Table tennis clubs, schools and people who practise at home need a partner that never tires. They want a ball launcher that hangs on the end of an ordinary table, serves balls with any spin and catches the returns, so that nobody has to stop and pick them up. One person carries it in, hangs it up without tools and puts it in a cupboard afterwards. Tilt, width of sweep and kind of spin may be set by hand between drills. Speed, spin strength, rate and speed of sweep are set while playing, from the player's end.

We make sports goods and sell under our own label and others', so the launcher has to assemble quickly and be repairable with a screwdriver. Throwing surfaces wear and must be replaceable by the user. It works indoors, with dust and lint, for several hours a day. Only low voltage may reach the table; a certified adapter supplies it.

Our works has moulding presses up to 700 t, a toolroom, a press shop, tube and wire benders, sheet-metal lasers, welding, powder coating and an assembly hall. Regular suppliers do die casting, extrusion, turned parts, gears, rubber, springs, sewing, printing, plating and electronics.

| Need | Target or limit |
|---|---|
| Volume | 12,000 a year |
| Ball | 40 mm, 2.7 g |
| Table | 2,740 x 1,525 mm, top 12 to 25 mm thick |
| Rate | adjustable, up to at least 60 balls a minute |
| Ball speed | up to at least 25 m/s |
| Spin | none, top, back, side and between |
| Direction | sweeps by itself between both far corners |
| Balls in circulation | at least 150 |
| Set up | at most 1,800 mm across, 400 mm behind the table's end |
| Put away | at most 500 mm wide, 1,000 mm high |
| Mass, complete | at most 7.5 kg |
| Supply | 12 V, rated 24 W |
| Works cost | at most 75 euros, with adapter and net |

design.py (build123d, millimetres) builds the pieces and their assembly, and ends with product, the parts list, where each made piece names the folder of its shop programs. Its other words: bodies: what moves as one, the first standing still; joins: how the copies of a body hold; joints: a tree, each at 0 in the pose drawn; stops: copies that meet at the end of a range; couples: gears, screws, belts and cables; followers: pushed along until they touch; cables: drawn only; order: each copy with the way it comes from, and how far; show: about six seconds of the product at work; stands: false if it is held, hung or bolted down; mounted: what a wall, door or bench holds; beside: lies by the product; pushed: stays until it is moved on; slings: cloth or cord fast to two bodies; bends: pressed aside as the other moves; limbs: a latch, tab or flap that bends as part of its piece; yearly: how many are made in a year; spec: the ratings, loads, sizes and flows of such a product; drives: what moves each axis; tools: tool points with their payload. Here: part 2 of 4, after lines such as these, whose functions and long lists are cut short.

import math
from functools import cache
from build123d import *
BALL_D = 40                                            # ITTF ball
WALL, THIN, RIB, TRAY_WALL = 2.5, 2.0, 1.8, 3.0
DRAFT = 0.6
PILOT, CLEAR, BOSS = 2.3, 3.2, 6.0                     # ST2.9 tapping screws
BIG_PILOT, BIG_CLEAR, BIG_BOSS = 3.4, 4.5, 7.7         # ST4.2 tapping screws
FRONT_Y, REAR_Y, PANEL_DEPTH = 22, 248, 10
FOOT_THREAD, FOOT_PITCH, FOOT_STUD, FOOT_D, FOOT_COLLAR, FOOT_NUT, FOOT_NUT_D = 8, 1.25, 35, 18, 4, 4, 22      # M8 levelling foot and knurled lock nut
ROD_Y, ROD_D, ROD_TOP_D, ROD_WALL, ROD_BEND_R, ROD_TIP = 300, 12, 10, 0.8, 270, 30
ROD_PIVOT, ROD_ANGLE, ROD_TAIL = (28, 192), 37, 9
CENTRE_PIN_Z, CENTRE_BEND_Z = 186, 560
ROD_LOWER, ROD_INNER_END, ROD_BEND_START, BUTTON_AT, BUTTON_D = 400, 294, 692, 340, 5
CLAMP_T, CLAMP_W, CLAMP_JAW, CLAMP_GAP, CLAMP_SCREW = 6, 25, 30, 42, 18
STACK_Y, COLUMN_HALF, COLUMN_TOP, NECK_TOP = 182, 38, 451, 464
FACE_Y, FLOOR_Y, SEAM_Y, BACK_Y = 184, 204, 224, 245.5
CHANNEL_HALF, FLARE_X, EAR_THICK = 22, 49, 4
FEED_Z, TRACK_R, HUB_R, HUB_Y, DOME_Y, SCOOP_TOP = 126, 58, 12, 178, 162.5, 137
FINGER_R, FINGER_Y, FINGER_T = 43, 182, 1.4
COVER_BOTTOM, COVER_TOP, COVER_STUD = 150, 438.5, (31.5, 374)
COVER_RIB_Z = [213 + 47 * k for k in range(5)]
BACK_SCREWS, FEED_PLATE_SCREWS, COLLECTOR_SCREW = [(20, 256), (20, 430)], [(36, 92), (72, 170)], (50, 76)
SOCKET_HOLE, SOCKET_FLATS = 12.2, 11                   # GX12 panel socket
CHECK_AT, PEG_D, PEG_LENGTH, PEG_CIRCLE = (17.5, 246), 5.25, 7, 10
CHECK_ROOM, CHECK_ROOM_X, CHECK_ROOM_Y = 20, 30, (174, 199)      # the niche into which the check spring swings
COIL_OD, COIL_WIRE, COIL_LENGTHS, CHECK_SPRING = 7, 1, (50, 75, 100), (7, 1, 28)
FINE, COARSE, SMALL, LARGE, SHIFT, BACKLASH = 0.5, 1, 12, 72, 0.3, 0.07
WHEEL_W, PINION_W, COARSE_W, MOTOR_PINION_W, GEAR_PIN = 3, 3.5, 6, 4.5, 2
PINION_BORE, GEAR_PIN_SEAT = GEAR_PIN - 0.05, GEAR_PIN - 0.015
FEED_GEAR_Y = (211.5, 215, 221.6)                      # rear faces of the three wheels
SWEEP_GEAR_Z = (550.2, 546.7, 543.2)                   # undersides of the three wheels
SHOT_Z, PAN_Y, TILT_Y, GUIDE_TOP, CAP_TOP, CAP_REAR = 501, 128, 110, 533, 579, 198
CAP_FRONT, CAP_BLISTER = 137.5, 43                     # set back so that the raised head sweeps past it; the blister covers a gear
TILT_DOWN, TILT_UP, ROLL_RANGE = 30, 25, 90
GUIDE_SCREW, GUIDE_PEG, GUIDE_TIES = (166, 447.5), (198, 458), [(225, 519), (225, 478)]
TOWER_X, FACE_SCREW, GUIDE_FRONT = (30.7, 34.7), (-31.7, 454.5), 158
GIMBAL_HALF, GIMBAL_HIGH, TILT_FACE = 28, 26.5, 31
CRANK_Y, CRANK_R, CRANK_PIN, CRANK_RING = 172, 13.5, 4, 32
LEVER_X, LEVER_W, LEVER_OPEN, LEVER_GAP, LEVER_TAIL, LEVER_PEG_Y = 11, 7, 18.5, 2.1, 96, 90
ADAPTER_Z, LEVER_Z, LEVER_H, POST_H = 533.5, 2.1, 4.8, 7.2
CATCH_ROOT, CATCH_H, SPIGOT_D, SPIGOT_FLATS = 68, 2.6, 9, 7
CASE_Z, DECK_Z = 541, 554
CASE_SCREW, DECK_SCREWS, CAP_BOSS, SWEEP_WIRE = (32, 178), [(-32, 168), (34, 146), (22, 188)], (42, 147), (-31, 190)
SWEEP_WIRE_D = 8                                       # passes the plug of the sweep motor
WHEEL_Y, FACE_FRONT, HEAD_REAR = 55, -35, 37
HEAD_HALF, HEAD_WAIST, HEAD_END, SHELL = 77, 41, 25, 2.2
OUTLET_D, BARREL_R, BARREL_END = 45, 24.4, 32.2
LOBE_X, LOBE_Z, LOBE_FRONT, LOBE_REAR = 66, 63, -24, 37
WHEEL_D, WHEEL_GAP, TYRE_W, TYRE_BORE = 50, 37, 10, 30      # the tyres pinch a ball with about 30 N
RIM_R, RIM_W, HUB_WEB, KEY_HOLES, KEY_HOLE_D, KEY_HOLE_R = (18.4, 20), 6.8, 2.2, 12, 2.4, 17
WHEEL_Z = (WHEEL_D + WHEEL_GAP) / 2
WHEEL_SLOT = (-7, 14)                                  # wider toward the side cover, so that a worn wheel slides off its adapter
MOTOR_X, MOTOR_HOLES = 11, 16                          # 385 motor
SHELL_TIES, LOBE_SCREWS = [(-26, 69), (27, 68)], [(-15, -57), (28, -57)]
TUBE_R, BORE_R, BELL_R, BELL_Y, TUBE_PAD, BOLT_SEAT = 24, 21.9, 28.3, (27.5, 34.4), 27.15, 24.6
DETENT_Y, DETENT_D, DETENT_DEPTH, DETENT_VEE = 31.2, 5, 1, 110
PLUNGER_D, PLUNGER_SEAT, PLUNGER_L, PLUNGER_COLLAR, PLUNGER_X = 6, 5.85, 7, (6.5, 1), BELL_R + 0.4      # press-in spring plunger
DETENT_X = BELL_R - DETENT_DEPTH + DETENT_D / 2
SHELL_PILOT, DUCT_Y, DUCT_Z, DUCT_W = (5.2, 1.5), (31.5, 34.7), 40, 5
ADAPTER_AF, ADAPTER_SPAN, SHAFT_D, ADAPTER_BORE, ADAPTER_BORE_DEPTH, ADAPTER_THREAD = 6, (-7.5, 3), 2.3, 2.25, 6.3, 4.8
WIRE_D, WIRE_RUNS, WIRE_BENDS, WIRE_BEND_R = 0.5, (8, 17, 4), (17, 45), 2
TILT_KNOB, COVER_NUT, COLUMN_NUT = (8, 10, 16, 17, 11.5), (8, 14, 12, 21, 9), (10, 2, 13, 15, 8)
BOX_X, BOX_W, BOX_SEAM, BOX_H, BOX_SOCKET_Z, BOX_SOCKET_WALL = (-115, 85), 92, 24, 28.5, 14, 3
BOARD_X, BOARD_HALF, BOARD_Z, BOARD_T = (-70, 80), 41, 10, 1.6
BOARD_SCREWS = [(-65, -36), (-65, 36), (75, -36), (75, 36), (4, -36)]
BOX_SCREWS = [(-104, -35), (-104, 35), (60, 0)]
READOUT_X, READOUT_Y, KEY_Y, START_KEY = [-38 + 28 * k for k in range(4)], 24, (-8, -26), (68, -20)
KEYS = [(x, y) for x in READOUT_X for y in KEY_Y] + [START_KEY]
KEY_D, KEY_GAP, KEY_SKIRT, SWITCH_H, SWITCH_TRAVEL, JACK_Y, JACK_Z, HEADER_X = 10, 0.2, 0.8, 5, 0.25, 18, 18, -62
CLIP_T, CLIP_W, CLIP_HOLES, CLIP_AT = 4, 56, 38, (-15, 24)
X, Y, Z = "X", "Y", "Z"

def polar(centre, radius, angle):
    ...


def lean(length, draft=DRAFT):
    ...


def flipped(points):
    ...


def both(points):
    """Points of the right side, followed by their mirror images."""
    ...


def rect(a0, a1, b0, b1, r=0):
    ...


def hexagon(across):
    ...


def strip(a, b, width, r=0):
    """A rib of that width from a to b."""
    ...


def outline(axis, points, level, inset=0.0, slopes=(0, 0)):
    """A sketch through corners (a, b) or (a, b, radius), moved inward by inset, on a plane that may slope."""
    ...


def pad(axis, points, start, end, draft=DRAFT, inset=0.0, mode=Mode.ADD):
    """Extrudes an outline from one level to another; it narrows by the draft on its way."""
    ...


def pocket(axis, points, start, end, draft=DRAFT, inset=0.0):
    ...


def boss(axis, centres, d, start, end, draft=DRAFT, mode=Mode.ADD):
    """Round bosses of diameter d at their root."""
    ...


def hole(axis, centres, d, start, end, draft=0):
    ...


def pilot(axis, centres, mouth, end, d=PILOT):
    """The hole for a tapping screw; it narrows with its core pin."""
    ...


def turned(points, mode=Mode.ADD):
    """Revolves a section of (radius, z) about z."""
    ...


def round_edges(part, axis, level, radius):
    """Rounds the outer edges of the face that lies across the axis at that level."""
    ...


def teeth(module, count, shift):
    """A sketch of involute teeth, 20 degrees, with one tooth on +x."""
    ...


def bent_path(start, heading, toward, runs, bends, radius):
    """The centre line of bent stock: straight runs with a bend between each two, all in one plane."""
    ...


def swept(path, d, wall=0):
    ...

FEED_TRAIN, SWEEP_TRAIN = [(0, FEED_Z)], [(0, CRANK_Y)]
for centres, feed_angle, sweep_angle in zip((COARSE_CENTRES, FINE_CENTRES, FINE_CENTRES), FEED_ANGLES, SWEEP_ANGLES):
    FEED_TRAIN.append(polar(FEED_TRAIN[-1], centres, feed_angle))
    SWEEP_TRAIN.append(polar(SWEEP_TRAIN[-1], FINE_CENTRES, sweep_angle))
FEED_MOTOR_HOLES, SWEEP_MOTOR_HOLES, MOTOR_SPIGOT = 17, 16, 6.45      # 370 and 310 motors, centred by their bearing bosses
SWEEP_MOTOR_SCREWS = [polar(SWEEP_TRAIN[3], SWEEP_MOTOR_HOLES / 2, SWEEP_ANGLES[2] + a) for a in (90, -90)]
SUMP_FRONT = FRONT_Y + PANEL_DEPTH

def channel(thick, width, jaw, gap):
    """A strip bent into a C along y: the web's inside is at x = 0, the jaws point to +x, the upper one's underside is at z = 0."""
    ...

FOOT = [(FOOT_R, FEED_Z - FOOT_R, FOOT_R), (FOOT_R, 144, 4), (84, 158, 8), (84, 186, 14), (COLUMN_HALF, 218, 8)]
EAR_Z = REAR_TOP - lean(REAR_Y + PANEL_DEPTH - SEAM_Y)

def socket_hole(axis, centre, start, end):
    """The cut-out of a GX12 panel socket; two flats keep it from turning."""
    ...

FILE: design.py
def make_feed_plate():
    """The lid of the gear case, with the post of the main gear; two feet lean on the rear panel."""
    with BuildPart() as plate:
        pad(Y, both(FOOT + [(COLUMN_HALF, EAR_Z - 0.8)]), SEAM_Y, SEAM_Y + WALL)
        boss(Y, both([(22, 84)]), 12, SEAM_Y + 1, REAR_Y)
        hole(Y, both([(22, 84)]), 7.5, SEAM_Y, REAR_Y - THIN, DRAFT)
        boss(Y, FEED_TRAIN[:1], 11, SEAM_Y + 1, FEED_GEAR_Y[2] + 0.2)
        boss(Y, FEED_TRAIN[:1], 6, SEAM_Y, FEED_GEAR_Y[2] - 7, 0)
        hole(Y, FEED_TRAIN[:1], 3, SEAM_Y + WALL, FEED_GEAR_Y[2] - 5.5)
        boss(Y, FEED_TRAIN[1:2], 5.5, SEAM_Y + 1, FEED_GEAR_Y[1] + COARSE_W + 1.2)
        boss(Y, FEED_TRAIN[2:3], 4.7, SEAM_Y + 1, FEED_GEAR_Y[0] + PINION_W + 0.2)
        hole(Y, FEED_TRAIN[1:3], GEAR_PIN + 0.1, FLOOR_Y, SEAM_Y + 1.4)
        hole(Y, both(FEED_PLATE_SCREWS), CLEAR, SEAM_Y, SEAM_Y + WALL)
    return plate.part


def cover_form(grow):
    """The room under the ball cover, grown by the wall for its outside."""
    dome = both([(79.5, 100), (79.5, 183.5, 14), (30, 218, 10)])
    with BuildPart() as form:
        pad(Y, dome, STACK_Y + 2 - grow, DOME_Y - grow, 13, -grow)
        round_edges(form, Y, DOME_Y - grow, 3 + grow)
        for end, taper in ((COVER_TOP + 5, 0), (184, 12)):
            boss(Z, [(0, STACK_Y)], 2 * (CHANNEL_HALF + grow), 200, end, taper)
        niche = strip((10, CHECK_AT[1]), (CHECK_ROOM_X, CHECK_AT[1]), CHECK_ROOM + 2, 4)
        pad(Y, niche, FACE_Y, CHECK_ROOM_Y[0] - grow, 3, -grow)
    return form.part


def cover_bounds():
    with BuildPart() as bounds:
        pad(Y, rect(-100, 100, COVER_BOTTOM, COVER_TOP), FACE_Y, 140, 3)
    return bounds.part


COVER_GATE = (0, COVER_RIB_Z[1])


def make_ball_cover():
    with BuildPart() as cover:
        add(cover_form(THIN))
        pad(Y, both([(83.5, 120), (83.5, 186, 14), (COLUMN_HALF - 0.5, 218, 8), (COLUMN_HALF - 0.5, COVER_TOP + 5)]), FACE_Y, STACK_Y, 0)
        ring = [(CHANNEL_HALF + 1, -1.1), (CHANNEL_HALF + 4.2, -0.7), (CHANNEL_HALF + 4.2, 0.7), (CHANNEL_HALF + 1, 1.1)]
        add([Solid.revolve(outline(Y, ring, 0), 360, Axis.Z).translate((0, STACK_Y, z)) for z in COVER_RIB_Z])
        pad(Y, strip((0, 204), (0, COVER_TOP + 2), 3), STACK_Y - CHANNEL_HALF - 1, STACK_Y - CHANNEL_HALF - 3.2, 5)
        boss(Y, [COVER_GATE], 6, STACK_Y - CHANNEL_HALF - 1, STACK_Y - CHANNEL_HALF - 4.5, 5)
        pad(Y, rect(-CHANNEL_HALF - 5, -CHANNEL_HALF, COVER_STUD[1] - 7, COVER_STUD[1] + 7, 1), STACK_Y + 1, STACK_Y - 2.5, 3)      # finger lug
        boss(Y, [COVER_STUD], 11.6, STACK_Y + 1, STACK_Y - 2, 3)
        hole(Y, [COVER_STUD], 9.2, STACK_Y - 2, STACK_Y, 3)
        add(cover_form(0), mode=Mode.SUBTRACT)
        add(cover_bounds(), mode=Mode.INTERSECT)
        for x, z in both([(34.1, 250), (34.1, 410)]):
            pad(Y, strip((x, z - 10), (x, z + 10), THIN), FACE_Y - 1, FACE_Y + 3)
        hole(Y, [COVER_STUD], 4.5, STACK_Y, FACE_Y)
    return cover.part


def collector_form(grow):
    trough = lambda half, bottom, r: both([(half + grow, bottom - grow, r + grow), (half + grow, 170)])
    with BuildPart() as form:
        loft([outline(Y, trough(TRACK_R, FEED_Z - TRACK_R, TRACK_R - 2), FACE_Y), outline(Y, trough(TRACK_R - 2, 94, 38), SUMP_FRONT + 6)], ruled=True)
    return form.part


def collector_bounds():
    with BuildPart() as bounds:
        pad(Y, rect(-80, 80, 40, SCOOP_TOP), FACE_Y, SUMP_FRONT)
    return bounds.part


def make_collector():
    """The scoop down which the balls roll into the pickup wheel. It is deep at its front too: in a shallow one they bridge."""
    x, z = COLLECTOR_SCREW
    ear = strip((x - 12, z + 12), (x + 3.5, z - 3.5), 10, 3)
    with BuildPart() as scoop:
        add(collector_form(THIN))
        for side in (ear, flipped(ear)):
            pad(Y, side, FACE_Y, FACE_Y - WALL, 0)
        add(collector_form(0), mode=Mode.SUBTRACT)
        add(collector_bounds(), mode=Mode.INTERSECT)
        hole(Y, both([COLLECTOR_SCREW]), CLEAR, FACE_Y, FACE_Y - WALL)
    return scoop.part


FINE_GATE = (0, 6)      # a pip on the web of the fine wheels, where they are filled


def make_motor_pinion():
    with BuildPart() as pinion:
        extrude(teeth(FINE, SMALL, SHIFT), MOTOR_PINION_W, dir=(0, 0, 1))
        hole(Z, [(0, 0)], PINION_BORE, 0, MOTOR_PINION_W)
    return pinion.part


def fine_wheel():
    """The 72-tooth wheel that the transfer gears and the crank gear share; its web lies at the pinion's side."""
    with BuildPart() as wheel:
        extrude(teeth(FINE, LARGE, -SHIFT), WHEEL_W, dir=(0, 0, 1))
        turned([(3.2, WHEEL_W), (3.4, 1.8), (15.2, 1.8), (15.4, WHEEL_W)], Mode.SUBTRACT)
        boss(Z, [FINE_GATE], 2, 1.8, WHEEL_W, 5)
    return wheel.part


def make_transfer_gear():
    with BuildPart() as gear:
        add(fine_wheel())
        extrude(teeth(FINE, SMALL, SHIFT), PINION_W, dir=(0, 0, -1))
        hole(Z, [(0, 0)], GEAR_PIN + 0.1, -PINION_W, WHEEL_W)
    return gear.part


def make_second_gear():
    with BuildPart() as gear:
        add(fine_wheel())
        extrude(teeth(COARSE, SMALL, SHIFT), COARSE_W + 1, dir=(0, 0, -1))
        hole(Z, [(0, 0)], GEAR_PIN + 0.1, -COARSE_W - 1, WHEEL_W)
    return gear.part


MAIN_SHOULDER, MAIN_END, MAIN_HEX, MAIN_GATE_R = FEED_GEAR_Y[2] - FLOOR_Y + 0.6, FEED_GEAR_Y[2] - HUB_Y - WALL, 9, 3


def make_main_gear():
    """Turns on the post of the feed plate and in the wall of the column; its hexagon drives the pickup wheel."""
    with BuildPart() as gear:
        extrude(teeth(COARSE, LARGE, -SHIFT), COARSE_W, dir=(0, 0, 1))
        turned([(6.2, 0), (6.4, 3.2), (31.3, 3.2), (31.5, 0)], Mode.SUBTRACT)
        boss(Z, [(0, 0)], 12.15, COARSE_W, MAIN_SHOULDER, 0.5)
        pad(Z, hexagon(MAIN_HEX), MAIN_SHOULDER, MAIN_END)
        hole(Z, [(0, 0)], 6.25, 0, MAIN_SHOULDER - 3, 0.5)
        hole(Z, [(0, 0)], 4, MAIN_SHOULDER - 3, MAIN_END - 11, DRAFT)
        pilot(Z, [(0, 0)], MAIN_END, MAIN_END - 9)
    return gear.part


STIR_PEGS = [polar((0, 0), PEG_CIRCLE, 64 + 120 * k) for k in range(3)]
FINGER = [(10.8, 48, 0), (FINGER_R + 0.2, 96, 2.5), (FINGER_R - 0.2, 80.5, 0), (FINGER_R, 72, 2), (10.5, -2.5, 0)]      # radius, angle and rounding of its corners
FINGER_BACK = HUB_Y - FINGER_Y - FINGER_T / 2


def make_pickup_wheel():
    """Three fingers on a drum; z = 0 is its face, which carries the stirring springs.
    The fingers lean forward to push the balls up the bend, and are thin enough to bend away from one that lies half in the track."""
    depth = FLOOR_Y - HUB_Y - 0.8
    with BuildPart() as wheel:
        boss(Z, [(0, 0)], 2 * HUB_R, FINGER_BACK, 0)
        boss(Z, [(0, 0)], 2 * HUB_R, FINGER_BACK, -depth)
        boss(Z, STIR_PEGS, 7.2, FINGER_BACK, 0)
        for k in range(3):
            pad(Z, [(*polar((0, 0), r, a + 120 * k), rounding) for r, a, rounding in FINGER], FINGER_BACK, FINGER_BACK + FINGER_T)
        hole(Z, [(0, 0)], 2 * (HUB_R - THIN), -depth, -WALL, DRAFT)
        boss(Z, [(0, 0)], 14.5, -1, -depth + 0.5)
        pocket(Z, hexagon(MAIN_HEX + 0.1), -depth + 0.2, -WALL)
        # relief for the gate scar of the main gear
        turned([(MAIN_GATE_R - 1, -WALL), (MAIN_GATE_R - 0.9, 0.6 - WALL), (MAIN_GATE_R + 0.9, 0.6 - WALL), (MAIN_GATE_R + 1, -WALL)], Mode.SUBTRACT)
        hole(Z, [(0, 0)], CLEAR, 0, -WALL)
        boss(Z, STIR_PEGS, PEG_D, 0, PEG_LENGTH, 0)
        hole(Z, STIR_PEGS, 2.6, PEG_LENGTH, 0, 1)
    return wheel.part


def coil(outer, wire, length):
    with BuildPart() as spring:
        boss(Z, [(0, 0)], outer, 0, length, 0)
        hole(Z, [(0, 0)], outer - 2 * wire, 0, length)
    return spring.part


def make_check_spring():
    """A ball pushes it 4 aside into its niche with 2.4 N; it then holds up to 0.5 N, and the stack weighs 0.2 N."""
    return coil(*CHECK_SPRING)


def make_short_spring():
    return coil(COIL_OD, COIL_WIRE, COIL_LENGTHS[0])


def make_middle_spring():
    return coil(COIL_OD, COIL_WIRE, COIL_LENGTHS[1])


def make_long_spring():
    return coil(COIL_OD, COIL_WIRE, COIL_LENGTHS[2])


NUT_DRILL_PAST, NUT_CHAMFER, NUT_EASE, NUT_ROOT = 2.5, 0.6, 0.3, 0.5


def hand_nut(neck_d, neck, head_d, length, thread):
    """A knurled nut with a blind M4 thread; it bears on z = 0."""
    c, e, drilled = NUT_CHAMFER, NUT_EASE, thread + NUT_DRILL_PAST
    with BuildPart() as nut:
        turned([(2, 0), (neck_d / 2 - e, 0), (neck_d / 2, e), (neck_d / 2, neck, NUT_ROOT), (head_d / 2 - e, neck), (head_d / 2, neck + e), (head_d / 2, length - c),
                (head_d / 2 - c, length), (0, length), (0, drilled + 1), (1.65, drilled), (1.65, thread), (2, thread)])
    return nut.part


def make_tilt_knob():
    return hand_nut(*TILT_KNOB)


def make_cover_nut():
    return hand_nut(*COVER_NUT)


def make_column_nut():
    return hand_nut(*COLUMN_NUT)


# ---------------------------------------------------------------- upper guide, pan and sweep

ELBOW_Y = STACK_Y - 36
GUIDE = [(BACK_Y, COLUMN_TOP), (BACK_Y, GUIDE_TOP, 3), (PAN_Y, GUIDE_TOP, 2), (PAN_Y, 477, 8), (GUIDE_FRONT, 477, 19.5), (GUIDE_FRONT, COVER_TOP + 0.3, 4),
         (FACE_Y - 0.2, COVER_TOP + 0.3), (FACE_Y - 0.2, COLUMN_TOP)]
THRUST_Z = SHOT_Z - GIMBAL_HIGH - 3


def guide_skin():
    with BuildPart() as skin:
        pad(X, GUIDE, 0, COLUMN_HALF)
        round_edges(skin, X, COLUMN_HALF, 1.2)
    return skin.part


def guide_half():
    """What both halves of the upper guide have: the elbow that turns the balls forward, and the two bearings of the pan."""
    inside, low, high = COLUMN_HALF - WALL, SHOT_Z - 21.5, SHOT_Z + 21.5
    arc = lambda y, z, r: [(y, z - r - 9), (y, z, r), (y - r - 1, z), (y - r - 1, z + WALL), (y + WALL, z + WALL, r + WALL), (y + WALL, z - r - 9)]
    with BuildPart() as half:
        add(guide_skin())
        pocket(X, [(BACK_Y - WALL, 430), (BACK_Y - WALL, GUIDE_TOP - WALL, 1), (120, GUIDE_TOP - WALL), (120, 472), (ELBOW_Y - 0.5, 472), (ELBOW_Y - 0.5, low - 1),
                   (STACK_Y - 21.5, low - 6, 20.5), (STACK_Y - 21.5, 430)], 0, inside)
        with BuildPart(mode=Mode.PRIVATE) as elbow:
            pad(X, arc(STACK_Y + 21.5, high, 66), inside + 1, 0)
            pad(X, arc(STACK_Y - 1, SHOT_Z - 1, 41), inside + 1, CHANNEL_HALF)
            pad(X, rect(ELBOW_Y - 0.5, BACK_Y, NECK_TOP + 0.5, GUIDE_TOP), inside + 1, 0, mode=Mode.INTERSECT)
        add(elbow.part)
        pad(X, rect(PAN_Y - 8.5, PAN_Y + 4, GUIDE_TOP - WALL, GUIDE_TOP), 0, 9)
        pad(X, [(PAN_Y - 6, THRUST_Z), (154, THRUST_Z), (157, THRUST_Z - 4.3), (PAN_Y - 6, THRUST_Z - 3.5)], 0, 9)
        pad(X, [(PAN_Y + 4, THRUST_Z - 2), (155, THRUST_Z - 2), (158.7, THRUST_Z - 9.5), (159.3, THRUST_Z - 16), (PAN_Y + 4, THRUST_Z - 3.5)], 0, 1.3)
        hole(Z, [(0, PAN_Y)], 10.25, GUIDE_TOP - 4, GUIDE_TOP + 1)
        hole(Z, [(0, PAN_Y)], 4.6, THRUST_Z - 5, THRUST_Z + 1)
        # seats and screw boss of the sweep case
        x, y = CASE_SCREW
        for y0, y1 in ((147, 156), (y - 5.5, y + 5.5)):
            pad(Z, rect(x - 5, x + 4, y0, y1, 1), GUIDE_TOP - 1, GUIDE_TOP, 0)
        pad(X, rect(y - 3.2, y + 3.2, GUIDE_TOP - 10, GUIDE_TOP - 1, 1), inside + 1, x - 3.2)
        pilot(Z, [CASE_SCREW], GUIDE_TOP, GUIDE_TOP - 8.8)
        boss(X, [GUIDE_PEG], 4.1, inside + 1, TOWER_X[0] + 0.5)
        boss(X, [GUIDE_SCREW], 7, inside + 1, TOWER_X[1] - 0.12)
        hole(X, [GUIDE_SCREW], CLEAR, 30, COLUMN_HALF)
    return half.part


def make_right_guide():
    with BuildPart() as half:
        add(guide_half())
        boss(X, GUIDE_TIES, 13, COLUMN_HALF - 2, 0)
        hole(X, GUIDE_TIES, 9.2, COLUMN_HALF, WALL, DRAFT)
        hole(X, GUIDE_TIES, BIG_CLEAR, 0, WALL)
    return half.part


def make_left_guide():
    with BuildPart() as half:
        add(guide_half().mirror(Plane.YZ))
        boss(X, GUIDE_TIES, BIG_BOSS + 0.7, 2 - COLUMN_HALF, 0)
        pilot(X, GUIDE_TIES, 0, 3 - COLUMN_HALF, BIG_PILOT)
        hole(Z, [SWEEP_WIRE], SWEEP_WIRE_D, GUIDE_TOP - 4, GUIDE_TOP + 1)
        hole(Y, [FACE_SCREW], CLEAR, GUIDE_FRONT - 1, GUIDE_FRONT + 4)
    return half.part


SPIGOT_TOP = ADAPTER_Z + POST_H - THIN


def make_pivot_guide():
    """The gimbal between pan and tilt, built round the crossing of the pan axis and the shot line."""
    tilt, wide, high = TILT_Y - PAN_Y, GIMBAL_HALF + WALL, GIMBAL_HIGH + WALL
    # the front edges of its roof and floor are the stops of the tilt
    stop = lambda angle: tilt + (TUBE_R - GIMBAL_HIGH * math.cos(math.radians(angle))) / math.sin(math.radians(angle))
    up, down, shoulder = stop(TILT_UP), stop(TILT_DOWN), ADAPTER_Z - SHOT_Z
    with BuildPart() as gimbal:
        for end in (7, -28):
            pad(Y, rect(-wide, wide, -high, high, 5), 0, end)
        pocket(Y, rect(-GIMBAL_HALF, GIMBAL_HALF, -GIMBAL_HIGH, GIMBAL_HIGH, 2.5), -28, 7, inset=-lean(28 + tilt))
        pad(X, [(8, -32), (8, 32), (up, 32), (up, 14, 6), (tilt - 9, 7, 8), (tilt - 9, -7, 8), (down, -14, 6), (down, -32)], -40, 40, 0, mode=Mode.INTERSECT)
        # ribs that keep the balls in line
        for x in (-5, 5):
            pad(Y, rect(x - 1, x + 1, -GIMBAL_HIGH - 1, -21), 7, -4)
            pad(Y, rect(x - 1, x + 1, 22, GIMBAL_HIGH + 1), 7, -4)
        for side in (1, -1):
            pad(Y, rect(22.5 * side, (GIMBAL_HALF + 1) * side, -1, 1), 7, -4)
        for side in (1, -1):
            boss(X, [(tilt, 0)], 11, (wide - 1) * side, TILT_FACE * side)
        hole(X, [(tilt, 0)], 4.2, -40, 40)
        boss(Z, [(0, 0)], 9, 1 - high, THRUST_Z - SHOT_Z, 0)
        boss(Z, [(0, 0)], 4.4, 1 - high, THRUST_Z - SHOT_Z - 4, 0)
        boss(Z, [(0, 0)], 10, high - 1, shoulder, 0)
        boss(Z, [(0, 0)], SPIGOT_D, shoulder, SPIGOT_TOP - SHOT_Z, 0)
        for y in (-SPIGOT_FLATS / 2 - 3, SPIGOT_FLATS / 2):
            pocket(Z, rect(-6, 6, y, y + 3), shoulder + 0.5, shoulder + 8, 0)
        pilot(Z, [(0, 0)], SPIGOT_TOP - SHOT_Z, SPIGOT_TOP - SHOT_Z - 9)
    return gimbal.part


LEVER_PEG, LEVER_TOP = (LEVER_GAP + 1.5, LEVER_PEG_Y), ADAPTER_Z + LEVER_Z + LEVER_H


def make_lever_adapter():
    """Sits on the flats of the pivot guide and carries the two range levers, with three holes for each."""
    reach = math.dist(LEVER_PEG, (LEVER_X, 0))
    start = math.degrees(math.atan2(LEVER_PEG[1], LEVER_PEG[0] - LEVER_X))
    notches = [polar((LEVER_X, 0), reach, start - LEVER_OPEN * k / 2) for k in range(3)]
    fence = both([(38, 113, 4), (38, 73), (36, 73), (36, 111, 2)])
    with BuildPart() as adapter:
        pad(Z, both([(17, -7, 6), (17, 7, 6), (8, 18, 10), (8, 81, 3), (38, 72), (38, 113, 4)]), 0, THIN, 0)
        pad(Z, fence, THIN, 17.5)
        pad(Z, rect(-LEVER_GAP, LEVER_GAP, LEVER_TAIL - 2.5, LEVER_TAIL, 0.5), THIN, THIN + 2.8)
        boss(Z, [(0, 0)], 12.4, 1, POST_H)
        boss(Z, both([(LEVER_X, 0)]), 5.3, 1, POST_H)
        pilot(Z, both([(LEVER_X, 0)]), POST_H, 0)
        hole(Z, [(0, 0)], SPIGOT_D + 0.1, 0, 0.6)
        pocket(Z, rect(-SPIGOT_D / 2, SPIGOT_D / 2, -SPIGOT_FLATS / 2, SPIGOT_FLATS / 2, 1.7), 0, POST_H - THIN, inset=-0.08)
        hole(Z, [(0, 0)], CLEAR, 0, POST_H)
        hole(Z, both(notches), 2.9, 0, THIN + 1)
    return adapter.part


def make_right_lever():
    """The crank pin pushes on its inner face. Lifting the tab frees the peg from the adapter."""
    inner, outer, top = LEVER_GAP, LEVER_GAP + 3, LEVER_Z + LEVER_H
    with BuildPart() as lever:
        boss(Z, [(LEVER_X, 0)], 9.2, LEVER_Z, top)
        pad(Z, [(LEVER_X - 3.4, 2), (LEVER_X + 3.4, 2), (inner + LEVER_W, 23, 8), (inner + LEVER_W, CATCH_ROOT, 8), (outer, LEVER_TAIL - 6), (outer, LEVER_TAIL, 0.5),
                (inner, LEVER_TAIL, 0.5), (inner, 21, 8)], LEVER_Z, top)
        pocket(Z, [(LEVER_X - 2.8, 7), (LEVER_X, 7), (inner + 5, 23), (inner + 5, CATCH_ROOT - 5), (inner + 2, CATCH_ROOT - 5), (inner + 2, 22)], top, LEVER_Z + THIN, 2)
        pad(Z, rect(inner + 0.1, outer - 0.1, LEVER_TAIL - 10, LEVER_TAIL - 0.1, 1), top, 18)
        pocket(X, [(CATCH_ROOT - 2, top + 1), (CATCH_ROOT, LEVER_Z + CATCH_H, 2), (LEVER_TAIL - 13, LEVER_Z + CATCH_H, 2), (LEVER_TAIL - 11, top + 1)], 0, LEVER_X, 0)
        boss(Z, [LEVER_PEG], 2.7, LEVER_Z, LEVER_Z - 1.9)
        hole(Z, [(LEVER_X, 0)], 5.5, LEVER_Z, top)
    return lever.part


def make_left_lever():
    with BuildPart() as lever:
        add(make_right_lever().mirror(Plane.YZ))
    return lever.part


def make_sweep_case():
    """The pins of the transfer gears stand in its floor, which also keeps the levers down in their notches."""
    floor, gears = CASE_Z + THIN, SWEEP_TRAIN[1:3]
    with BuildPart() as case:
        pad(Z, both([(37.5, CAP_FRONT + 3, 4), (37.5, 184, 4), (26, 184, 2), (26, 193, 3)]), CASE_Z, floor, 0)
        for x in (-CASE_SCREW[0], CASE_SCREW[0]):
            pad(Z, strip((x, 148), (x, CASE_SCREW[1]), 2.2), CASE_Z + 1, GUIDE_TOP)
        boss(Z, both([CASE_SCREW]), 9.6, CASE_Z + 1, GUIDE_TOP)
        hole(Z, both([CASE_SCREW]), 6.2, floor, GUIDE_TOP + THIN, DRAFT)
        hole(Z, both([CASE_SCREW]), CLEAR, floor, GUIDE_TOP)
        boss(Z, DECK_SCREWS, BOSS + 0.2, floor - 1, DECK_Z)
        pilot(Z, DECK_SCREWS, DECK_Z, floor)
        boss(Z, gears[1:], 4.6, floor - 1, SWEEP_GEAR_Z[0] - PINION_W - 0.1)
        hole(Z, gears, GEAR_PIN_SEAT, SWEEP_GEAR_Z[1] + 1, CASE_Z)
        hole(Z, SWEEP_TRAIN[:1], CRANK_RING + 0.5, CASE_Z, floor)
    return case.part


CAP = both([(52, CAP_FRONT, 3), (COLUMN_HALF, CAP_REAR, 6)])
SWEEP_PIN, SWEEP_PIN_Z, PIN_LEAD_IN = 16, CASE_Z, 0.6


def make_sweep_plate():
    """Carries the sweep motor, the pin of the crank and the cap; the pins of the transfer gears lead it to its place."""
    top = DECK_Z + THIN
    with BuildPart() as plate:
        pad(Z, CAP, DECK_Z, top, 0, 3.2)
        boss(Z, SWEEP_TRAIN[:3], 5.2, top - 1, SWEEP_PIN_Z + SWEEP_PIN)
        boss(Z, SWEEP_TRAIN[2:3], 5.2, DECK_Z + 1, SWEEP_GEAR_Z[0] + WHEEL_W + 0.2)
        boss(Z, SWEEP_TRAIN[1:2], 4.5, DECK_Z + 1, SWEEP_GEAR_Z[1] + WHEEL_W + 0.2)
        boss(Z, SWEEP_TRAIN[:1], 4.6, DECK_Z + 1, SWEEP_GEAR_Z[2] + WHEEL_W + 0.2)
        hole(Z, SWEEP_TRAIN[:1], GEAR_PIN_SEAT, DECK_Z, CAP_TOP)
        hole(Z, SWEEP_TRAIN[:1], GEAR_PIN + 0.25, SWEEP_GEAR_Z[2] + WHEEL_W, DECK_Z, 0.5)
        hole(Z, SWEEP_TRAIN[1:3], GEAR_PIN + 0.1, SWEEP_GEAR_Z[2], CAP_TOP)
        for centre, gear in zip(SWEEP_TRAIN[1:3], SWEEP_GEAR_Z[1::-1]):
            mouth = gear + WHEEL_W + 0.2
            hole(Z, [centre], GEAR_PIN + 0.1 + 2 * PIN_LEAD_IN, mouth, mouth + PIN_LEAD_IN, 45)
        hole(Z, SWEEP_TRAIN[3:], MOTOR_SPIGOT, DECK_Z, top)
        hole(Z, SWEEP_MOTOR_SCREWS, 2.3, DECK_Z, top)
        hole(Z, DECK_SCREWS + both([CAP_BOSS]), CLEAR, DECK_Z, top)
        pocket(Z, rect(-45, SWEEP_WIRE[0] + 3, SWEEP_WIRE[1] - 4, CAP_REAR, 1), DECK_Z, top, 0)
    return plate.part


def make_crank_gear():
    """The output gear of the sweep, with the pin that runs between the levers. A push on the head goes through its ring into the case."""
    with BuildPart() as gear:
        boss(Z, [(0, 0)], CRANK_RING, 0, CASE_Z - SWEEP_GEAR_Z[2])
        hole(Z, [(0, 0)], CRANK_RING - 3, CASE_Z - SWEEP_GEAR_Z[2], 0, DRAFT)
        add(fine_wheel())
        pad(Z, rect(6, CRANK_R, -0.9, 0.9), 0, LEVER_TOP + 0.6 - SWEEP_GEAR_Z[2])
        boss(Z, [(0, 0)], 6, 0, -2)
        boss(Z, [(CRANK_R, 0)], CRANK_PIN, 0, ADAPTER_Z + LEVER_Z + 0.8 - SWEEP_GEAR_Z[2], 0)
        hole(Z, [(0, 0)], GEAR_PIN + 0.1, -2, WHEEL_W)
        hole(Z, [(0, 0)], GEAR_PIN + 0.1 + 2 * PIN_LEAD_IN, WHEEL_W, WHEEL_W - PIN_LEAD_IN, 45)
    return gear.part


CAP_BOTTOM = GUIDE_TOP + 0.4


def cap_skin():
    with BuildPart() as skin:
        pad(Z, CAP, CAP_BOTTOM, CAP_TOP, 1.5)
        round_edges(skin, Z, CAP_TOP, 1.6)
        boss(Z, SWEEP_TRAIN[2:3], CAP_BLISTER, CAP_BOTTOM, DECK_Z + THIN, 1.5)
    return skin.part


def make_top_cap():
    with BuildPart() as cap:
        add(cap_skin())
        pocket(Z, CAP, CAP_BOTTOM, CAP_TOP - THIN, 1.5, THIN)
        hole(Z, SWEEP_TRAIN[2:3], CAP_BLISTER - 2 * THIN, CAP_BOTTOM, DECK_Z, 1.5)
        pocket(Z, rect(-27, 27, PAN_Y - 5, CAP_FRONT + 5), CAP_BOTTOM, CASE_Z + 4, 3)
        pocket(Z, rect(-33.5, 33.5, CAP_REAR - 5, CAP_REAR + 5), CAP_BOTTOM, CASE_Z + 3, 3)
        boss(Z, both([CAP_BOSS]), BOSS, CAP_TOP - 1, DECK_Z + THIN)
        pilot(Z, both([CAP_BOSS]), DECK_Z + THIN, CAP_TOP - THIN)
    return cap.part


# ---------------------------------------------------------------- head

HEAD_PROFILE = both([(HEAD_END, -HEAD_HALF, 3), (HEAD_WAIST, 0, 12), (HEAD_END, HEAD_HALF, 3)])
FACE_BACK = FACE_FRONT + WALL
TILT_AT = TILT_Y - WHEEL_Y
TUBE_REAR = TILT_AT + 8
STOP_RIB = 3
BOLT_CHANNEL = (rect(-BOLT_SEAT - 0.12, BOLT_SEAT + 0.12, -3.7, 3.7), TUBE_REAR + 1, TILT_AT - 4.2, 0.5)      # holds the heads of the two pivot bolts
BELL_EDGE = BELL_Y[1] - 0.4

def make_discharge_tube():
    """Tilts in the pivot guide. The head rolls on its bell, which has the notches of the detent and the stops."""
    front, back = BELL_Y
    stop = ROLL_RANGE + math.degrees(math.asin(STOP_RIB / 2 / (BELL_R - 4)))
    with BuildPart() as tube:
        revolve(outline(Z, [(BARREL_R - 0.3, front), (BELL_R - 0.4, front), (BELL_R - 0.07, front + 0.4), (BELL_R, BELL_EDGE), (TUBE_R, back), (TUBE_R, TUBE_REAR),
                            (BORE_R + 1.1, TUBE_REAR), (BORE_R + 0.6, TILT_AT), (BORE_R, TILT_AT - 3), (BORE_R - 0.3, BARREL_END + 0.1), (BARREL_R - 0.45, BARREL_END + 0.1)], 0), Axis.Y)
        for side in (1, -1):
            pad(X, [(TILT_AT - 7, -7, 6.5), (TUBE_REAR, -7), (TUBE_REAR, 7), (TILT_AT - 7, 7, 6.5)], 22.2 * side, TUBE_PAD * side)
        pocket(Y, *BOLT_CHANNEL)
        # cut back above and below the ears, so that the bend stays open at full tilt
        for side in (1, -1):
            pocket(X, [(TUBE_REAR + 1, 7 * side), (TUBE_REAR, 7.5 * side), (TILT_AT, 16 * side, 4), (TILT_AT, 30 * side), (TUBE_REAR + 1, 30 * side)], -30, 30, 0)
        hole(X, [(TILT_AT, 0)], 4.1, -30, 30)
        for angle in range(180 - ROLL_RANGE, 181 + ROLL_RANGE, 45):
            root = polar((0, 0), DETENT_X - DETENT_D / 2 / math.sin(math.radians(DETENT_VEE / 2)), angle)
            vee = [(*root, 0.5), polar(root, 5, angle - DETENT_VEE / 2), polar(root, 5, angle + DETENT_VEE / 2)]
            pocket(Y, vee, front - 1, back + 1, inset=-lean(DETENT_Y - front + 1))
        pocket(Y, [(0, 0), polar((0, 0), 40, -stop), (40, -40), (40, 40), polar((0, 0), 40, stop)], front - 1, front + 2.2, 0)
        pocket(Y, rect(-0.45, 0.45, BORE_R - 2, BORE_R + 0.6), TILT_AT, TILT_AT - 11, 0)
    return tube.part


WIRE_BENDING = ((0, TILT_AT - 0.5, BORE_R + 0.33), (0, -1, 0), (0, 0, -1), WIRE_RUNS, (WIRE_BENDS[0], -WIRE_BENDS[1]), WIRE_BEND_R)


def make_discharge_spring():
    """Hangs into the bore and holds the next ball back."""
    return swept(bent_path(*WIRE_BENDING), WIRE_D)


BRAKE_D, BRAKE_HOLE, BRAKE_T = 13, 4.2, 1


def make_tilt_brake():
    with BuildPart() as washer:
        boss(Z, [(0, 0)], BRAKE_D, 0, BRAKE_T, 0)
        hole(Z, [(0, 0)], BRAKE_HOLE, 0, BRAKE_T)
    return washer.part


def shell_form(inset):
    """The right half of the head's body; with an inset, its room, which is open at the front."""
    front = FACE_BACK - 3 * inset
    with BuildPart() as form:
        pad(X, [(front, -HEAD_HALF), (HEAD_REAR, -HEAD_HALF, 9), (HEAD_REAR, HEAD_HALF, 9), (front, HEAD_HALF)], 0, HEAD_WAIST + 2, 0.55, inset)
        flank = (HEAD_WAIST - HEAD_END) / HEAD_HALF
        far = HEAD_END - 10 * flank
        pad(Y, both([(far, -HEAD_HALF - 10), (HEAD_WAIST, 0, 12), (far, HEAD_HALF + 10)]), -50, 50, 0, inset, Mode.INTERSECT)
        if not inset:
            fillet([e for e in form.edges() if e.bounding_box().min.X > 20 and e.center().Y > FACE_BACK + 2 and not (abs(e.center().Z) < 10 and e.center().Y < 30)], 2)
    return form.part


MOTOR_AT = (0, -WHEEL_Z)
MOTOR_SCREWS = [(y, -WHEEL_Z) for y in (-MOTOR_HOLES / 2, MOTOR_HOLES / 2)]
LOBE_SEAT, TIE_SEAT, LUG_HALF = 34, 4, 1.5


def make_head_shell():
    """Used twice, turned half round the shot line: it holds the motor of one wheel and is open over the other."""
    heads, threads = SHELL_TIES, [(y, -z) for y, z in SHELL_TIES]
    with BuildPart() as shell:
        add(shell_form(0))
        add(shell_form(SHELL), mode=Mode.SUBTRACT)
        with BuildPart(mode=Mode.PRIVATE) as inside:
            boss(X, [MOTOR_AT], 34.4, HEAD_WAIST, MOTOR_X - THIN)
            boss(X, LOBE_SCREWS, BOSS + 0.4, HEAD_WAIST, LOBE_SEAT - 10.5)
            pad(X, strip(LOBE_SCREWS[0], MOTOR_AT, 4.6), HEAD_WAIST, LOBE_SEAT - 10.5)      # ties the front boss to the motor's well
            boss(X, [(DETENT_Y, 0)], 9.5, HEAD_WAIST, PLUNGER_X + PLUNGER_COLLAR[1])
            for z in (-DUCT_Z, DUCT_Z):
                pad(X, rect(DUCT_Y[0] - RIB, HEAD_REAR, z - DUCT_W / 2 - RIB, z + DUCT_W / 2 + RIB, 1.5), HEAD_WAIST, 0)
            for ties, d in ((heads, 10), (threads, BOSS + 0.8)):
                boss(X, ties[:1], d, HEAD_WAIST, LUG_HALF)
                boss(X, ties[1:], d, HEAD_WAIST, 0)
            add(shell_form(SHELL / 2), mode=Mode.INTERSECT)
        add(inside.part)
        boss(X, LOBE_SCREWS, BOSS, LOBE_SEAT - 6.5, LOBE_SEAT)
        pilot(X, LOBE_SCREWS, LOBE_SEAT, LOBE_SEAT - 9)
        hole(X, [MOTOR_AT], 29.6, HEAD_WAIST, MOTOR_X, DRAFT)
        hole(X, [MOTOR_AT], 10.2, 0, MOTOR_X)
        hole(X, MOTOR_SCREWS, 2.8, 0, MOTOR_X)
        hole(X, heads, 6.6, HEAD_WAIST, TIE_SEAT, DRAFT)
        hole(X, heads, CLEAR, 0, TIE_SEAT)
        # a spigot and its socket line the two halves up
        boss(X, threads[1:], SHELL_PILOT[0], 0, -SHELL_PILOT[1], 3)
        hole(X, heads[1:], SHELL_PILOT[0] + 0.15, 0, SHELL_PILOT[1] + 0.2, 3)
        pilot(X, threads, -SHELL_PILOT[1], 24)
        # a six-sided seat grips the plunger on its flats, which give without splitting the boss
        pocket(X, [(DETENT_Y + y, z) for z, y in hexagon(PLUNGER_SEAT)], PLUNGER_X, PLUNGER_X + PLUNGER_L + 0.5, 0)
        # the ducts keep the leads of the bottom motor off its tyre
        for z in (-DUCT_Z, DUCT_Z):
            pocket(X, rect(*DUCT_Y, z - DUCT_W / 2, z + DUCT_W / 2, 1), 0, HEAD_WAIST)
        hole(Y, [(0, 0)], 2 * TUBE_R + 0.3, HEAD_REAR - 3, HEAD_REAR + 1)
        pocket(X, rect(-21.5, 29.5, 9, 60, 20), 20, HEAD_WAIST + 2)
    return shell.part


def make_head_face():
    """The six-sided face with the barrel, which is slotted for the two wheels; the front screws of the shells pass through its lugs."""
    y, z = SHELL_TIES[0]
    with BuildPart() as face:
        pad(Y, HEAD_PROFILE, FACE_BACK, FACE_FRONT, 1)
        round_edges(face, Y, FACE_FRONT, 1.6)
        boss(Y, [(0, 0)], 2 * BARREL_R + 0.5, FACE_BACK, BARREL_END)
        pad(Y, rect(BARREL_R - 1.5, BELL_R + 0.6, -STOP_RIB / 2 - 0.55, STOP_RIB / 2 + 0.55), FACE_BACK, BELL_Y[0] + 1.9, 0.5)
        for side in (1, -1):
            pad(Y, rect(-LUG_HALF - 0.03, LUG_HALF + 0.03, side * z - 4.5, side * z + 4.5), FACE_BACK, y + 4.5, 0.5)
        hole(X, [(y, z), (y, -z)], CLEAR, -5, 5)
        hole(Y, [(0, 0)], OUTLET_D, FACE_FRONT, BARREL_END, DRAFT)
        hole(Y, [(0, 0)], OUTLET_D + 1.6, FACE_FRONT, FACE_FRONT + 1, 45)
        for side in (1, -1):
            pocket(Y, [(side * a, side * b) for a, b, _ in rect(*WHEEL_SLOT, 10, 30)], BARREL_END, -21)
        # the ring round the outlet, with a tick at each notch of the roll
        revolve(outline(Z, rect(31.2, 32, FACE_FRONT - 1, FACE_FRONT + 0.3), 0), Axis.Y, mode=Mode.SUBTRACT)
        for k in range(8):
            pocket(Y, strip(polar((0, 0), 27.5, 45 * k), polar((0, 0), 30.4, 45 * k), 1.2), FACE_FRONT, FACE_FRONT + 0.3, 0)
    return face.part


def lobe_form(inset):
    with BuildPart() as form:
        waisted = [(20, -LOBE_Z), (LOBE_X - 7, -LOBE_Z + 0.5, 6), (LOBE_X, -48, 8), (42.5, 0, 58), (LOBE_X, 48, 8), (LOBE_X - 7, LOBE_Z - 0.5, 6), (20, LOBE_Z)]
        pad(Y, waisted, -50, 50, 0, inset)
        pad(X, rect(LOBE_FRONT, LOBE_REAR, -80, 80), 24, LOBE_X + 2, 1, inset, Mode.INTERSECT)
        ends = [e for e in form.edges() if e.bounding_box().size.Y < 3 and e.center().X > 25]
        fillet(ends, 2.5 - inset)
    return form.part


def head_flank():
    """What the body of the head takes from a side cover."""
    with BuildPart() as flank:
        pad(Y, both([(HEAD_END, -HEAD_HALF), (HEAD_WAIST, 0, 12), (HEAD_END, HEAD_HALF)]), -60, 60, 0)
    return flank.part


LEAD_NOTCH_Z = 52


def make_side_cover():
    with BuildPart() as cover:
        add(lobe_form(0))
        add(lobe_form(THIN), mode=Mode.SUBTRACT)
        with BuildPart(mode=Mode.PRIVATE) as wells:
            boss(X, LOBE_SCREWS, 9.4, LOBE_X, LOBE_SEAT)
            add(lobe_form(THIN / 2), mode=Mode.INTERSECT)
        add(wells.part)
        add(head_flank(), mode=Mode.SUBTRACT)
        hole(X, LOBE_SCREWS, 6.3, LOBE_X, LOBE_SEAT + THIN, DRAFT)
        hole(X, LOBE_SCREWS, CLEAR, 20, LOBE_SEAT + THIN)
        pocket(X, strip((3, 31), (10, 31), 3, 1.2), 45, LOBE_X)      # vent
        pocket(X, rect(LOBE_REAR - 4, LOBE_REAR + 2, LEAD_NOTCH_Z - 2, LEAD_NOTCH_Z + 2), 25, 36)
    return cover.part


def make_wheel_hub():
    """A disc with a T-shaped rim and a ring of holes, which lock the tyre to it, and a hexagon socket for the adapter."""
    half, (inner, outer) = TYRE_W / 2, RIM_R
    side = [(5.4, half), (5.6, HUB_WEB / 2, 1), (inner, HUB_WEB / 2), (inner + 0.1, RIM_W / 2, 0.4), (outer - 0.1, RIM_W / 2, 0.4)]
    with BuildPart() as hub:
        turned([(1.4, half)] + side + [(outer, 0)] + [(p[0], -p[1], *p[2:]) for p in side[::-1]] + [(1.4, -half)])
        pocket(Z, hexagon(ADAPTER_AF + 0.2), -half, ADAPTER_SPAN[1], 0.5)
        hole(Z, [polar((0, 0), KEY_HOLE_R, 360 * k / KEY_HOLES) for k in range(KEY_HOLES)], KEY_HOLE_D, -half, half)
    return hub.part


def make_tyre():
    """Bonded to the primed hub; it wraps the rim and runs through the holes. At 13000 rpm it pulls on the rim with 0.4 MPa."""
    half = TYRE_W / 2
    side = [(TYRE_BORE / 2, HUB_WEB / 2), (TYRE_BORE / 2 + 1, half, 1), (WHEEL_D / 2, half, 1.5)]
    with BuildPart() as tyre:
        turned(side + [(p[0], -p[1], *p[2:]) for p in side[::-1]])
        add(make_wheel_hub(), mode=Mode.SUBTRACT)
    return tyre.part


ADAPTER_FACE = ADAPTER_AF - 0.2


def make_wheel_adapter():
    """Hexagon bar, pressed on the knurled motor shaft and tapped M2.5 for the wheel screw."""
    low, high = ADAPTER_SPAN
    with BuildPart() as adapter:
        pad(Z, hexagon(ADAPTER_AF), low, high, 0)
        turned([(0, low), (ADAPTER_FACE / 2, low), (ADAPTER_FACE / 2 + 1, low + 1), (ADAPTER_FACE / 2 + 1, high - 1), (ADAPTER_FACE / 2, high), (0, high)], Mode.INTERSECT)
        hole(Z, [(0, 0)], 2.05, low, high)
        hole(Z, [(0, 0)], ADAPTER_BORE, low, low + ADAPTER_BORE_DEPTH)
        hole(Z, [(0, 0)], 2.5, high, high - ADAPTER_THREAD)
    return adapter.part


# ---------------------------------------------------------------- control box

BOX = rect(*BOX_X, -BOX_W / 2, BOX_W / 2, 9)
BOX_SOCKET_X = BOX_X[0] - 0.3
CLIP_SCREWS = [(CLIP_AT[0] + x, CLIP_AT[1]) for x in (-CLIP_HOLES / 2, CLIP_HOLES / 2)]
WINDOW = rect(READOUT_X[0] - 12, READOUT_X[-1] + 12, READOUT_Y - 13, READOUT_Y + 13, 3)
WINDOW_T, BOARD_TOP = 0.5, BOARD_Z + BOARD_T
BOARD_PROPS = [(x, sum(KEY_Y) / 2) for x in READOUT_X] + [(4, 36)]


def box_skin(end):
    with BuildPart() as skin:
        pad(Z, BOX, BOX_SEAM, end, 1.5)
        round_edges(skin, Z, end, 2.5)
    return skin.part


def make_box_base():
    with BuildPart() as base:
        add(box_skin(0))
        pocket(Z, BOX, BOX_SEAM, THIN, 1.5, THIN)
        boss(Z, BOARD_SCREWS, BOSS, 1, BOARD_Z)
        pilot(Z, BOARD_SCREWS, BOARD_Z, 1.1)
        boss(Z, BOARD_PROPS, 3, 1, BOARD_Z)
        boss(Z, CLIP_SCREWS, BIG_BOSS + 1, 1, BOARD_Z - 1)
        pilot(Z, CLIP_SCREWS, 0, BOARD_Z - 1, BIG_PILOT)
        boss(Z, BOX_SCREWS, 9.4, 1, BOARD_Z)
        hole(Z, BOX_SCREWS, 6.2, 0, BOARD_Z - THIN, DRAFT)
        hole(Z, BOX_SCREWS, CLEAR, 0, BOARD_Z)
        # flat seats for the flange and the nut of the socket
        boss(X, [(0, BOX_SOCKET_Z)], 16, BOX_SOCKET_X, BOX_X[0] + 1, 0)
        pad(Z, rect(BOX_X[0] + 1, BOX_SOCKET_X + BOX_SOCKET_WALL, -9, 9), 1, BOX_SEAM - 1, 0)
        add(socket_hole(X, (0, BOX_SOCKET_Z), BOX_SOCKET_X, BOX_SOCKET_X + BOX_SOCKET_WALL), mode=Mode.SUBTRACT)
        pocket(Z, rect(BOX_X[1] - 4, BOX_X[1] + 2, JACK_Y - 5.5, JACK_Y + 5.5), BOX_SEAM, BOARD_TOP + 1, 3)      # 5.5 x 2.1 barrel plug
    return base.part


def make_box_lid():
    inside = BOX_H - THIN
    with BuildPart() as lid:
        add(box_skin(BOX_H))
        pocket(Z, BOX, BOX_SEAM, inside, 1.5, THIN)
        boss(Z, BOX_SCREWS, BOSS + 0.3, inside + 1, BOARD_Z)
        pilot(Z, BOX_SCREWS, BOARD_Z, inside)
        pocket(Z, WINDOW, BOX_H, BOX_H - WINDOW_T, 0, -0.2)
        for x in READOUT_X:
            pocket(Z, rect(x - 7, x + 7, READOUT_Y - 10, READOUT_Y + 10, 1), BOX_H, inside, 0)
        hole(Z, KEYS, KEY_D + 0.4, BOX_H, inside)
    return lid.part


KEY_Z = BOARD_TOP + SWITCH_H + KEY_GAP
KEY_FLANGE = [BOX_H - THIN - below - KEY_Z for below in (1.5, 0.3)]


def make_key_cap():
    """Its stem ends at z = 0, just over a tactile switch, which ends the stroke. Its flange lies under the lid; its skirt meets the board only if it is pressed askew."""
    (under, flange), top = KEY_FLANGE, BOX_H + 2.5 - KEY_Z
    r, foot = KEY_D / 2, BOARD_TOP + KEY_SKIRT - KEY_Z
    with BuildPart() as cap:
        turned([(0, 0), (1.1, 0), (1.25, top - 1.6), (r - 1.3, top - 1.6), (r - 1.2, under), (r - 0.05, under), (r + 0.1, foot), (r + 1.15, foot), (r + 1.3, under),
                (r + 1.3, flange), (r, flange), (r - 0.1, top, 1), (0, top)])
    return cap.part


def make_readout_window():
    with BuildPart() as window:
        pad(Z, WINDOW, 0, WINDOW_T, 0)
    return window.part


BOARD = rect(*BOARD_X, -BOARD_HALF, BOARD_HALF, 5)
BOARD_POST = 8


def make_board():
    with BuildPart() as board:
        pad(Z, BOARD, 0, BOARD_T, 0)
        hole(Z, BOARD_SCREWS, CLEAR, 0, BOARD_T)
        hole(Z, BOX_SCREWS[2:], BOARD_POST, 0, BOARD_T)
    return board.part


def make_box_clip():
    """Clamps the box to a top of 12 to 25, with the same screw and pad as the posts."""
    with BuildPart() as clip:
        add(channel(CLIP_T, CLIP_W, CLAMP_JAW, CLAMP_GAP))
        hole(X, both([(CLIP_HOLES / 2, -CLAMP_GAP / 2)]), BIG_CLEAR, -CLIP_T, 0)
        hole(Z, [(CLAMP_SCREW, 0)], 6, -CLAMP_GAP - CLIP_T, -CLAMP_GAP)      # M6
    return clip.part


def make_ball_gauge():
    """A ball that drops through its ring is small and round enough for the column."""
    with BuildPart() as gauge:
        boss(Z, [(0, 0)], 54, 0, 3)
        pad(Z, [(22, -6), (90, -10, 9), (90, 10, 9), (22, 6)], 0, 3)
        hole(Z, [(0, 0)], BALL_D + 0.6, 0, 3)
        hole(Z, [(80, 0)], 6, 0, 3)
    return gauge.part


# ---------------------------------------------------------------- bought parts

def pan_screw(d, length, head_d, head_h, tip_d, tip):
    with BuildPart() as screw:
        turned([(0, -length), (tip_d / 2, -length), (d / 2, tip - length), (d / 2, 0), (head_d / 2, 0), (head_d / 2, 0.5 * head_h), (0.31 * head_d, head_h), (0, head_h)])
        with BuildSketch(Plane.XY.offset(head_h)):
            for angle in (0, 90):
                Rectangle(0.52 * head_d, 0.13 * head_d, rotation=angle)
        extrude(amount=-0.55 * head_h, mode=Mode.SUBTRACT)
    return screw.part


def tapping_screw(d, length):
    return pan_screw(d, length, 1.9 * d, 0.83 * d, 0.2 * d, 0.8 * d)


def machine_screw(d, length):
    head_d, head_h = {2: (4, 1.6), 2.5: (5, 2.1), 3: (5.6, 2.4)}[d]
    return pan_screw(d, length, head_d, head_h, 0.77 * d, 0.12 * d)


def hex_bolt(length):
    with BuildPart() as bolt:
        pad(Z, hexagon(7), 0, 2.8, 0)
        turned([(0, -length), (1.5, -length), (2, 0.5 - length), (2, 0), (0, 0)])
    return bolt.part


def hex_nut(across, height, bore, collar=0.0):
    with BuildPart() as nut:
        pad(Z, hexagon(across), 0, height, 0)
        if collar:
            boss(Z, [(0, 0)], 0.94 * across, height, height + collar, 20)
        hole(Z, [(0, 0)], bore, 0, height + collar)
    return nut.part


def sleeve(outer, bore, start, end):
    with BuildPart() as ring:
        boss(Z, [(0, 0)], outer, start, end, 0)
        hole(Z, [(0, 0)], bore, start, end)
    return ring.part


def dowel(d, length):
    with BuildPart() as pin:
        c = 0.12 * d
        turned([(0, 0), (d / 2 - c, 0), (d / 2, c), (d / 2, length - c), (d / 2 - c, length), (0, length)])
    return pin.part


def sphere(d, wall=0.0):
    with BuildPart() as ball:
        Sphere(d / 2)
        if wall:
            Sphere(d / 2 - wall, mode=Mode.SUBTRACT)
    return ball.part


# can diameter and length, bearing boss diameter and height, distance and size of the tapped holes, shaft diameter and length
WHEEL_MOTOR = (27.7, 38, 10, 2.8, MOTOR_HOLES, 2.5, SHAFT_D, 9.5)
FEED_MOTOR = (24.4, 31, 6.4, 1.7, FEED_MOTOR_HOLES, 3, GEAR_PIN, 9.5)
SWEEP_MOTOR = (24.4, 18.4, 6.4, 1.5, SWEEP_MOTOR_HOLES, 2, GEAR_PIN, 7)
MOTOR_THREAD = 4


def motor_can(d, length, boss_d, boss_h, holes, thread, shaft, _):
    with BuildPart() as can:
        turned([(shaft / 2 + 0.02, boss_h), (boss_d / 2, boss_h, 0.4), (boss_d / 2, 0), (d / 2, 0, 1), (d / 2, -length, 0.6), (boss_d / 2, -length),
                (boss_d / 2, -length - 1.2, 0.5), (shaft / 2 + 0.02, -length - 1.2)])
        hole(Z, both([(holes / 2, 0)]), thread, 0, -MOTOR_THREAD)
        for x in (3 - d / 2, d / 2 - 3):
            pad(Z, strip((x, -1.2), (x, 1.2), 0.5), -length, -length - 1.8, 0)
    return can.part


def motor_shaft(motor):
    with BuildPart() as shaft:
        add(dowel(motor[6], motor[1] + motor[7]).translate((0, 0, -motor[1])))
    return shaft.part


def motor_threads(motor):
    pitch = {2: 0.4, 2.5: 0.45, 3: 0.5}[motor[5]]
    return [{"male": False, "d": motor[5], "pitch": pitch, "from": [x, 0, 0], "to": [x, 0, -MOTOR_THREAD]} for x in (-motor[4] / 2, motor[4] / 2)]


CAP_GRIP = 0.4      # rubber caps and elastic loops are this much under their tubes


def end_cap(bore, depth, wall):
    """Pushed over a tube that ends at z = 0."""
    with BuildPart() as cap:
        r = bore / 2 + wall
        turned([(0, 0), (bore / 2, 0), (bore / 2, -depth), (r, -depth), (r, r, r - 0.01), (0, r)])
    return cap.part


def foot_stud():
    """The screw of a levelling foot; its collar bears on z = 0."""
    r = FOOT_THREAD / 2
    with BuildPart() as stud:
        turned([(0, -FOOT_STUD), (r - 0.8, -FOOT_STUD), (r, 0.8 - FOOT_STUD), (r, 0), (FOOT_D / 2, 0), (FOOT_D / 2, FOOT_COLLAR), (0, FOOT_COLLAR)])
    return stud.part


def foot_dome():
    r = FOOT_D / 2
    with BuildPart() as dome:
        turned([(0, FOOT_COLLAR), (r, FOOT_COLLAR), (r, FOOT_COLLAR + r, r - 0.01), (0, FOOT_COLLAR + r)])
    return dome.part


def spring_plunger():
    (collar, thick), r = PLUNGER_COLLAR, PLUNGER_D / 2
    with BuildPart() as body:
        turned([(DETENT_D / 2 + 0.03, 0), (collar / 2, 0), (collar / 2, thick), (r, thick), (r, PLUNGER_L, 0.5), (0, PLUNGER_L), (0, PLUNGER_L - 0.4), (DETENT_D / 2 + 0.03, PLUNGER_L - 0.4)])
    return body.part


def rolled_strap():
    """Goes through both hand slots and holds the folded trays, with the rods between them; drawn rolled up"""
    return sleeve(44, 20, 0, 20)


def snap_button_spring():
    with BuildPart() as spring:
        bore = ROD_TOP_D / 2 - ROD_WALL
        pad(X, [(-bore + 0.3, 4), (-bore + 0.3, -10), (0, -32, 0.8), (bore - 0.3, -10), (bore - 0.3, -2), (bore - 0.7, -2), (bore - 0.7, -10), (0, -29.4, 0.4),
                (-bore + 0.7, -10), (-bore + 0.7, 4)], -1.5, 1.5, 0)
    return spring.part


def snap_button():
    with BuildPart() as button:
        turned([(0, 0), (BUTTON_D / 2, 0), (BUTTON_D / 2, 3.6, 1.2), (0, 3.6)])
    return button.part


def panel_socket():
    """GX12, five poles; its flange lies on z = 0."""
    with BuildPart() as socket:
        turned([(0, -9), (4.5, -9), (4.5, -7), (6, -7), (6, 0), (7.5, 0), (7.5, 1.5), (6, 1.5), (6, 7), (4.6, 7), (4.6, 1), (0, 1)])
        for side in (1, -1):
            pocket(Z, rect(side * (SOCKET_FLATS / 2 - 0.1), side * 7, -7, 7), 0, -7, 0)
        boss(Z, [polar((0, 0), 2.8, 72 * k) for k in range(5)], 1.2, -9, -12, 0)
    return socket.part


def cable_plug():
    with BuildPart() as plug:
        turned([(0, 1), (4.6, 1), (4.6, 7), (6, 7), (6, 2), (7.5, 2), (7.5, 10), (6, 10), (6, 20), (4, 26), (0, 26)])
    return plug.part


def star_screw():
    """M6 x 40 with a star knob; its tip is at z = 0."""
    with BuildPart() as screw:
        turned([(0, 0), (3, 0), (3, -40), (7, -40), (7, -47), (16, -49), (16, -57, 3), (0, -57)])
        hole(Z, [polar((0, 0), 19, 72 * k) for k in range(5)], 12, -46, -58)
    return screw.part


THRUST_PAD = 3


def thrust_pad():
    """Pushed on the tip of a clamp screw; it bears with z = 0."""
    with BuildPart() as foot:
        turned([(0, 0), (7.5, 0), (7.5, -2.5), (5, -THRUST_PAD - 4), (3, -THRUST_PAD - 4), (3, -THRUST_PAD), (0, -THRUST_PAD)])
    return foot.part


def cable_tie():
    """Drawn tight round a lead of 3 mm, and cut off."""
    with BuildPart() as tie:
        boss(Z, [(0, 0)], 5, 0, 2.5, 0)
        pad(Z, rect(1.8, 5.6, -2.2, 2.2, 0.5), 0, 3.6, 0)
        hole(Z, [(0, 0)], 3, 0, 3.6)
    return tie.part


def power_adapter():
    with BuildPart() as adapter:
        pad(Z, rect(-24, 24, -52, 52, 6), 0, 30, 0)
        round_edges(adapter, Z, 30, 3)
    return adapter.part


def mains_plug():
    """Europlug, EN 50075."""
    with BuildPart() as plug:
        pad(Y, both([(10.8, 0), (17.6, 6.85), (10.8, 13.7)]), 0, 34, 0)
        boss(Y, both([(9.3, 6.85)]), 4, 34, 53, 0)
    return plug.part


# ---------------------------------------------------------------- net

POCKET_T, NET_OFF = 2, 11.5


def rod_place(side):
    """An outer rod's own z runs along it from its pivot."""
    return Pos(side * ROD_PIVOT[0], ROD_Y, ROD_PIVOT[1]) * Rot(0, side * (90 - ROD_ANGLE), 0)


CENTRE_PLACE = Pos(0, ROD_Y, CENTRE_PIN_Z)


def ridge(place, bend_start):
    """Five points over the bend of a rod, between which the net lies on its pocket; the last is at its tip."""
    radius = (ROD_BEND_R + NET_OFF) / math.cos(math.radians(11.25))
    points = [(0, *polar((-ROD_BEND_R, bend_start), radius, 11.25 + 22.5 * k)) for k in range(4)]
    points.append((0, -ROD_BEND_R - ROD_TIP, bend_start + ROD_BEND_R + NET_OFF))
    return [(place * Pos(p)).position for p in points]
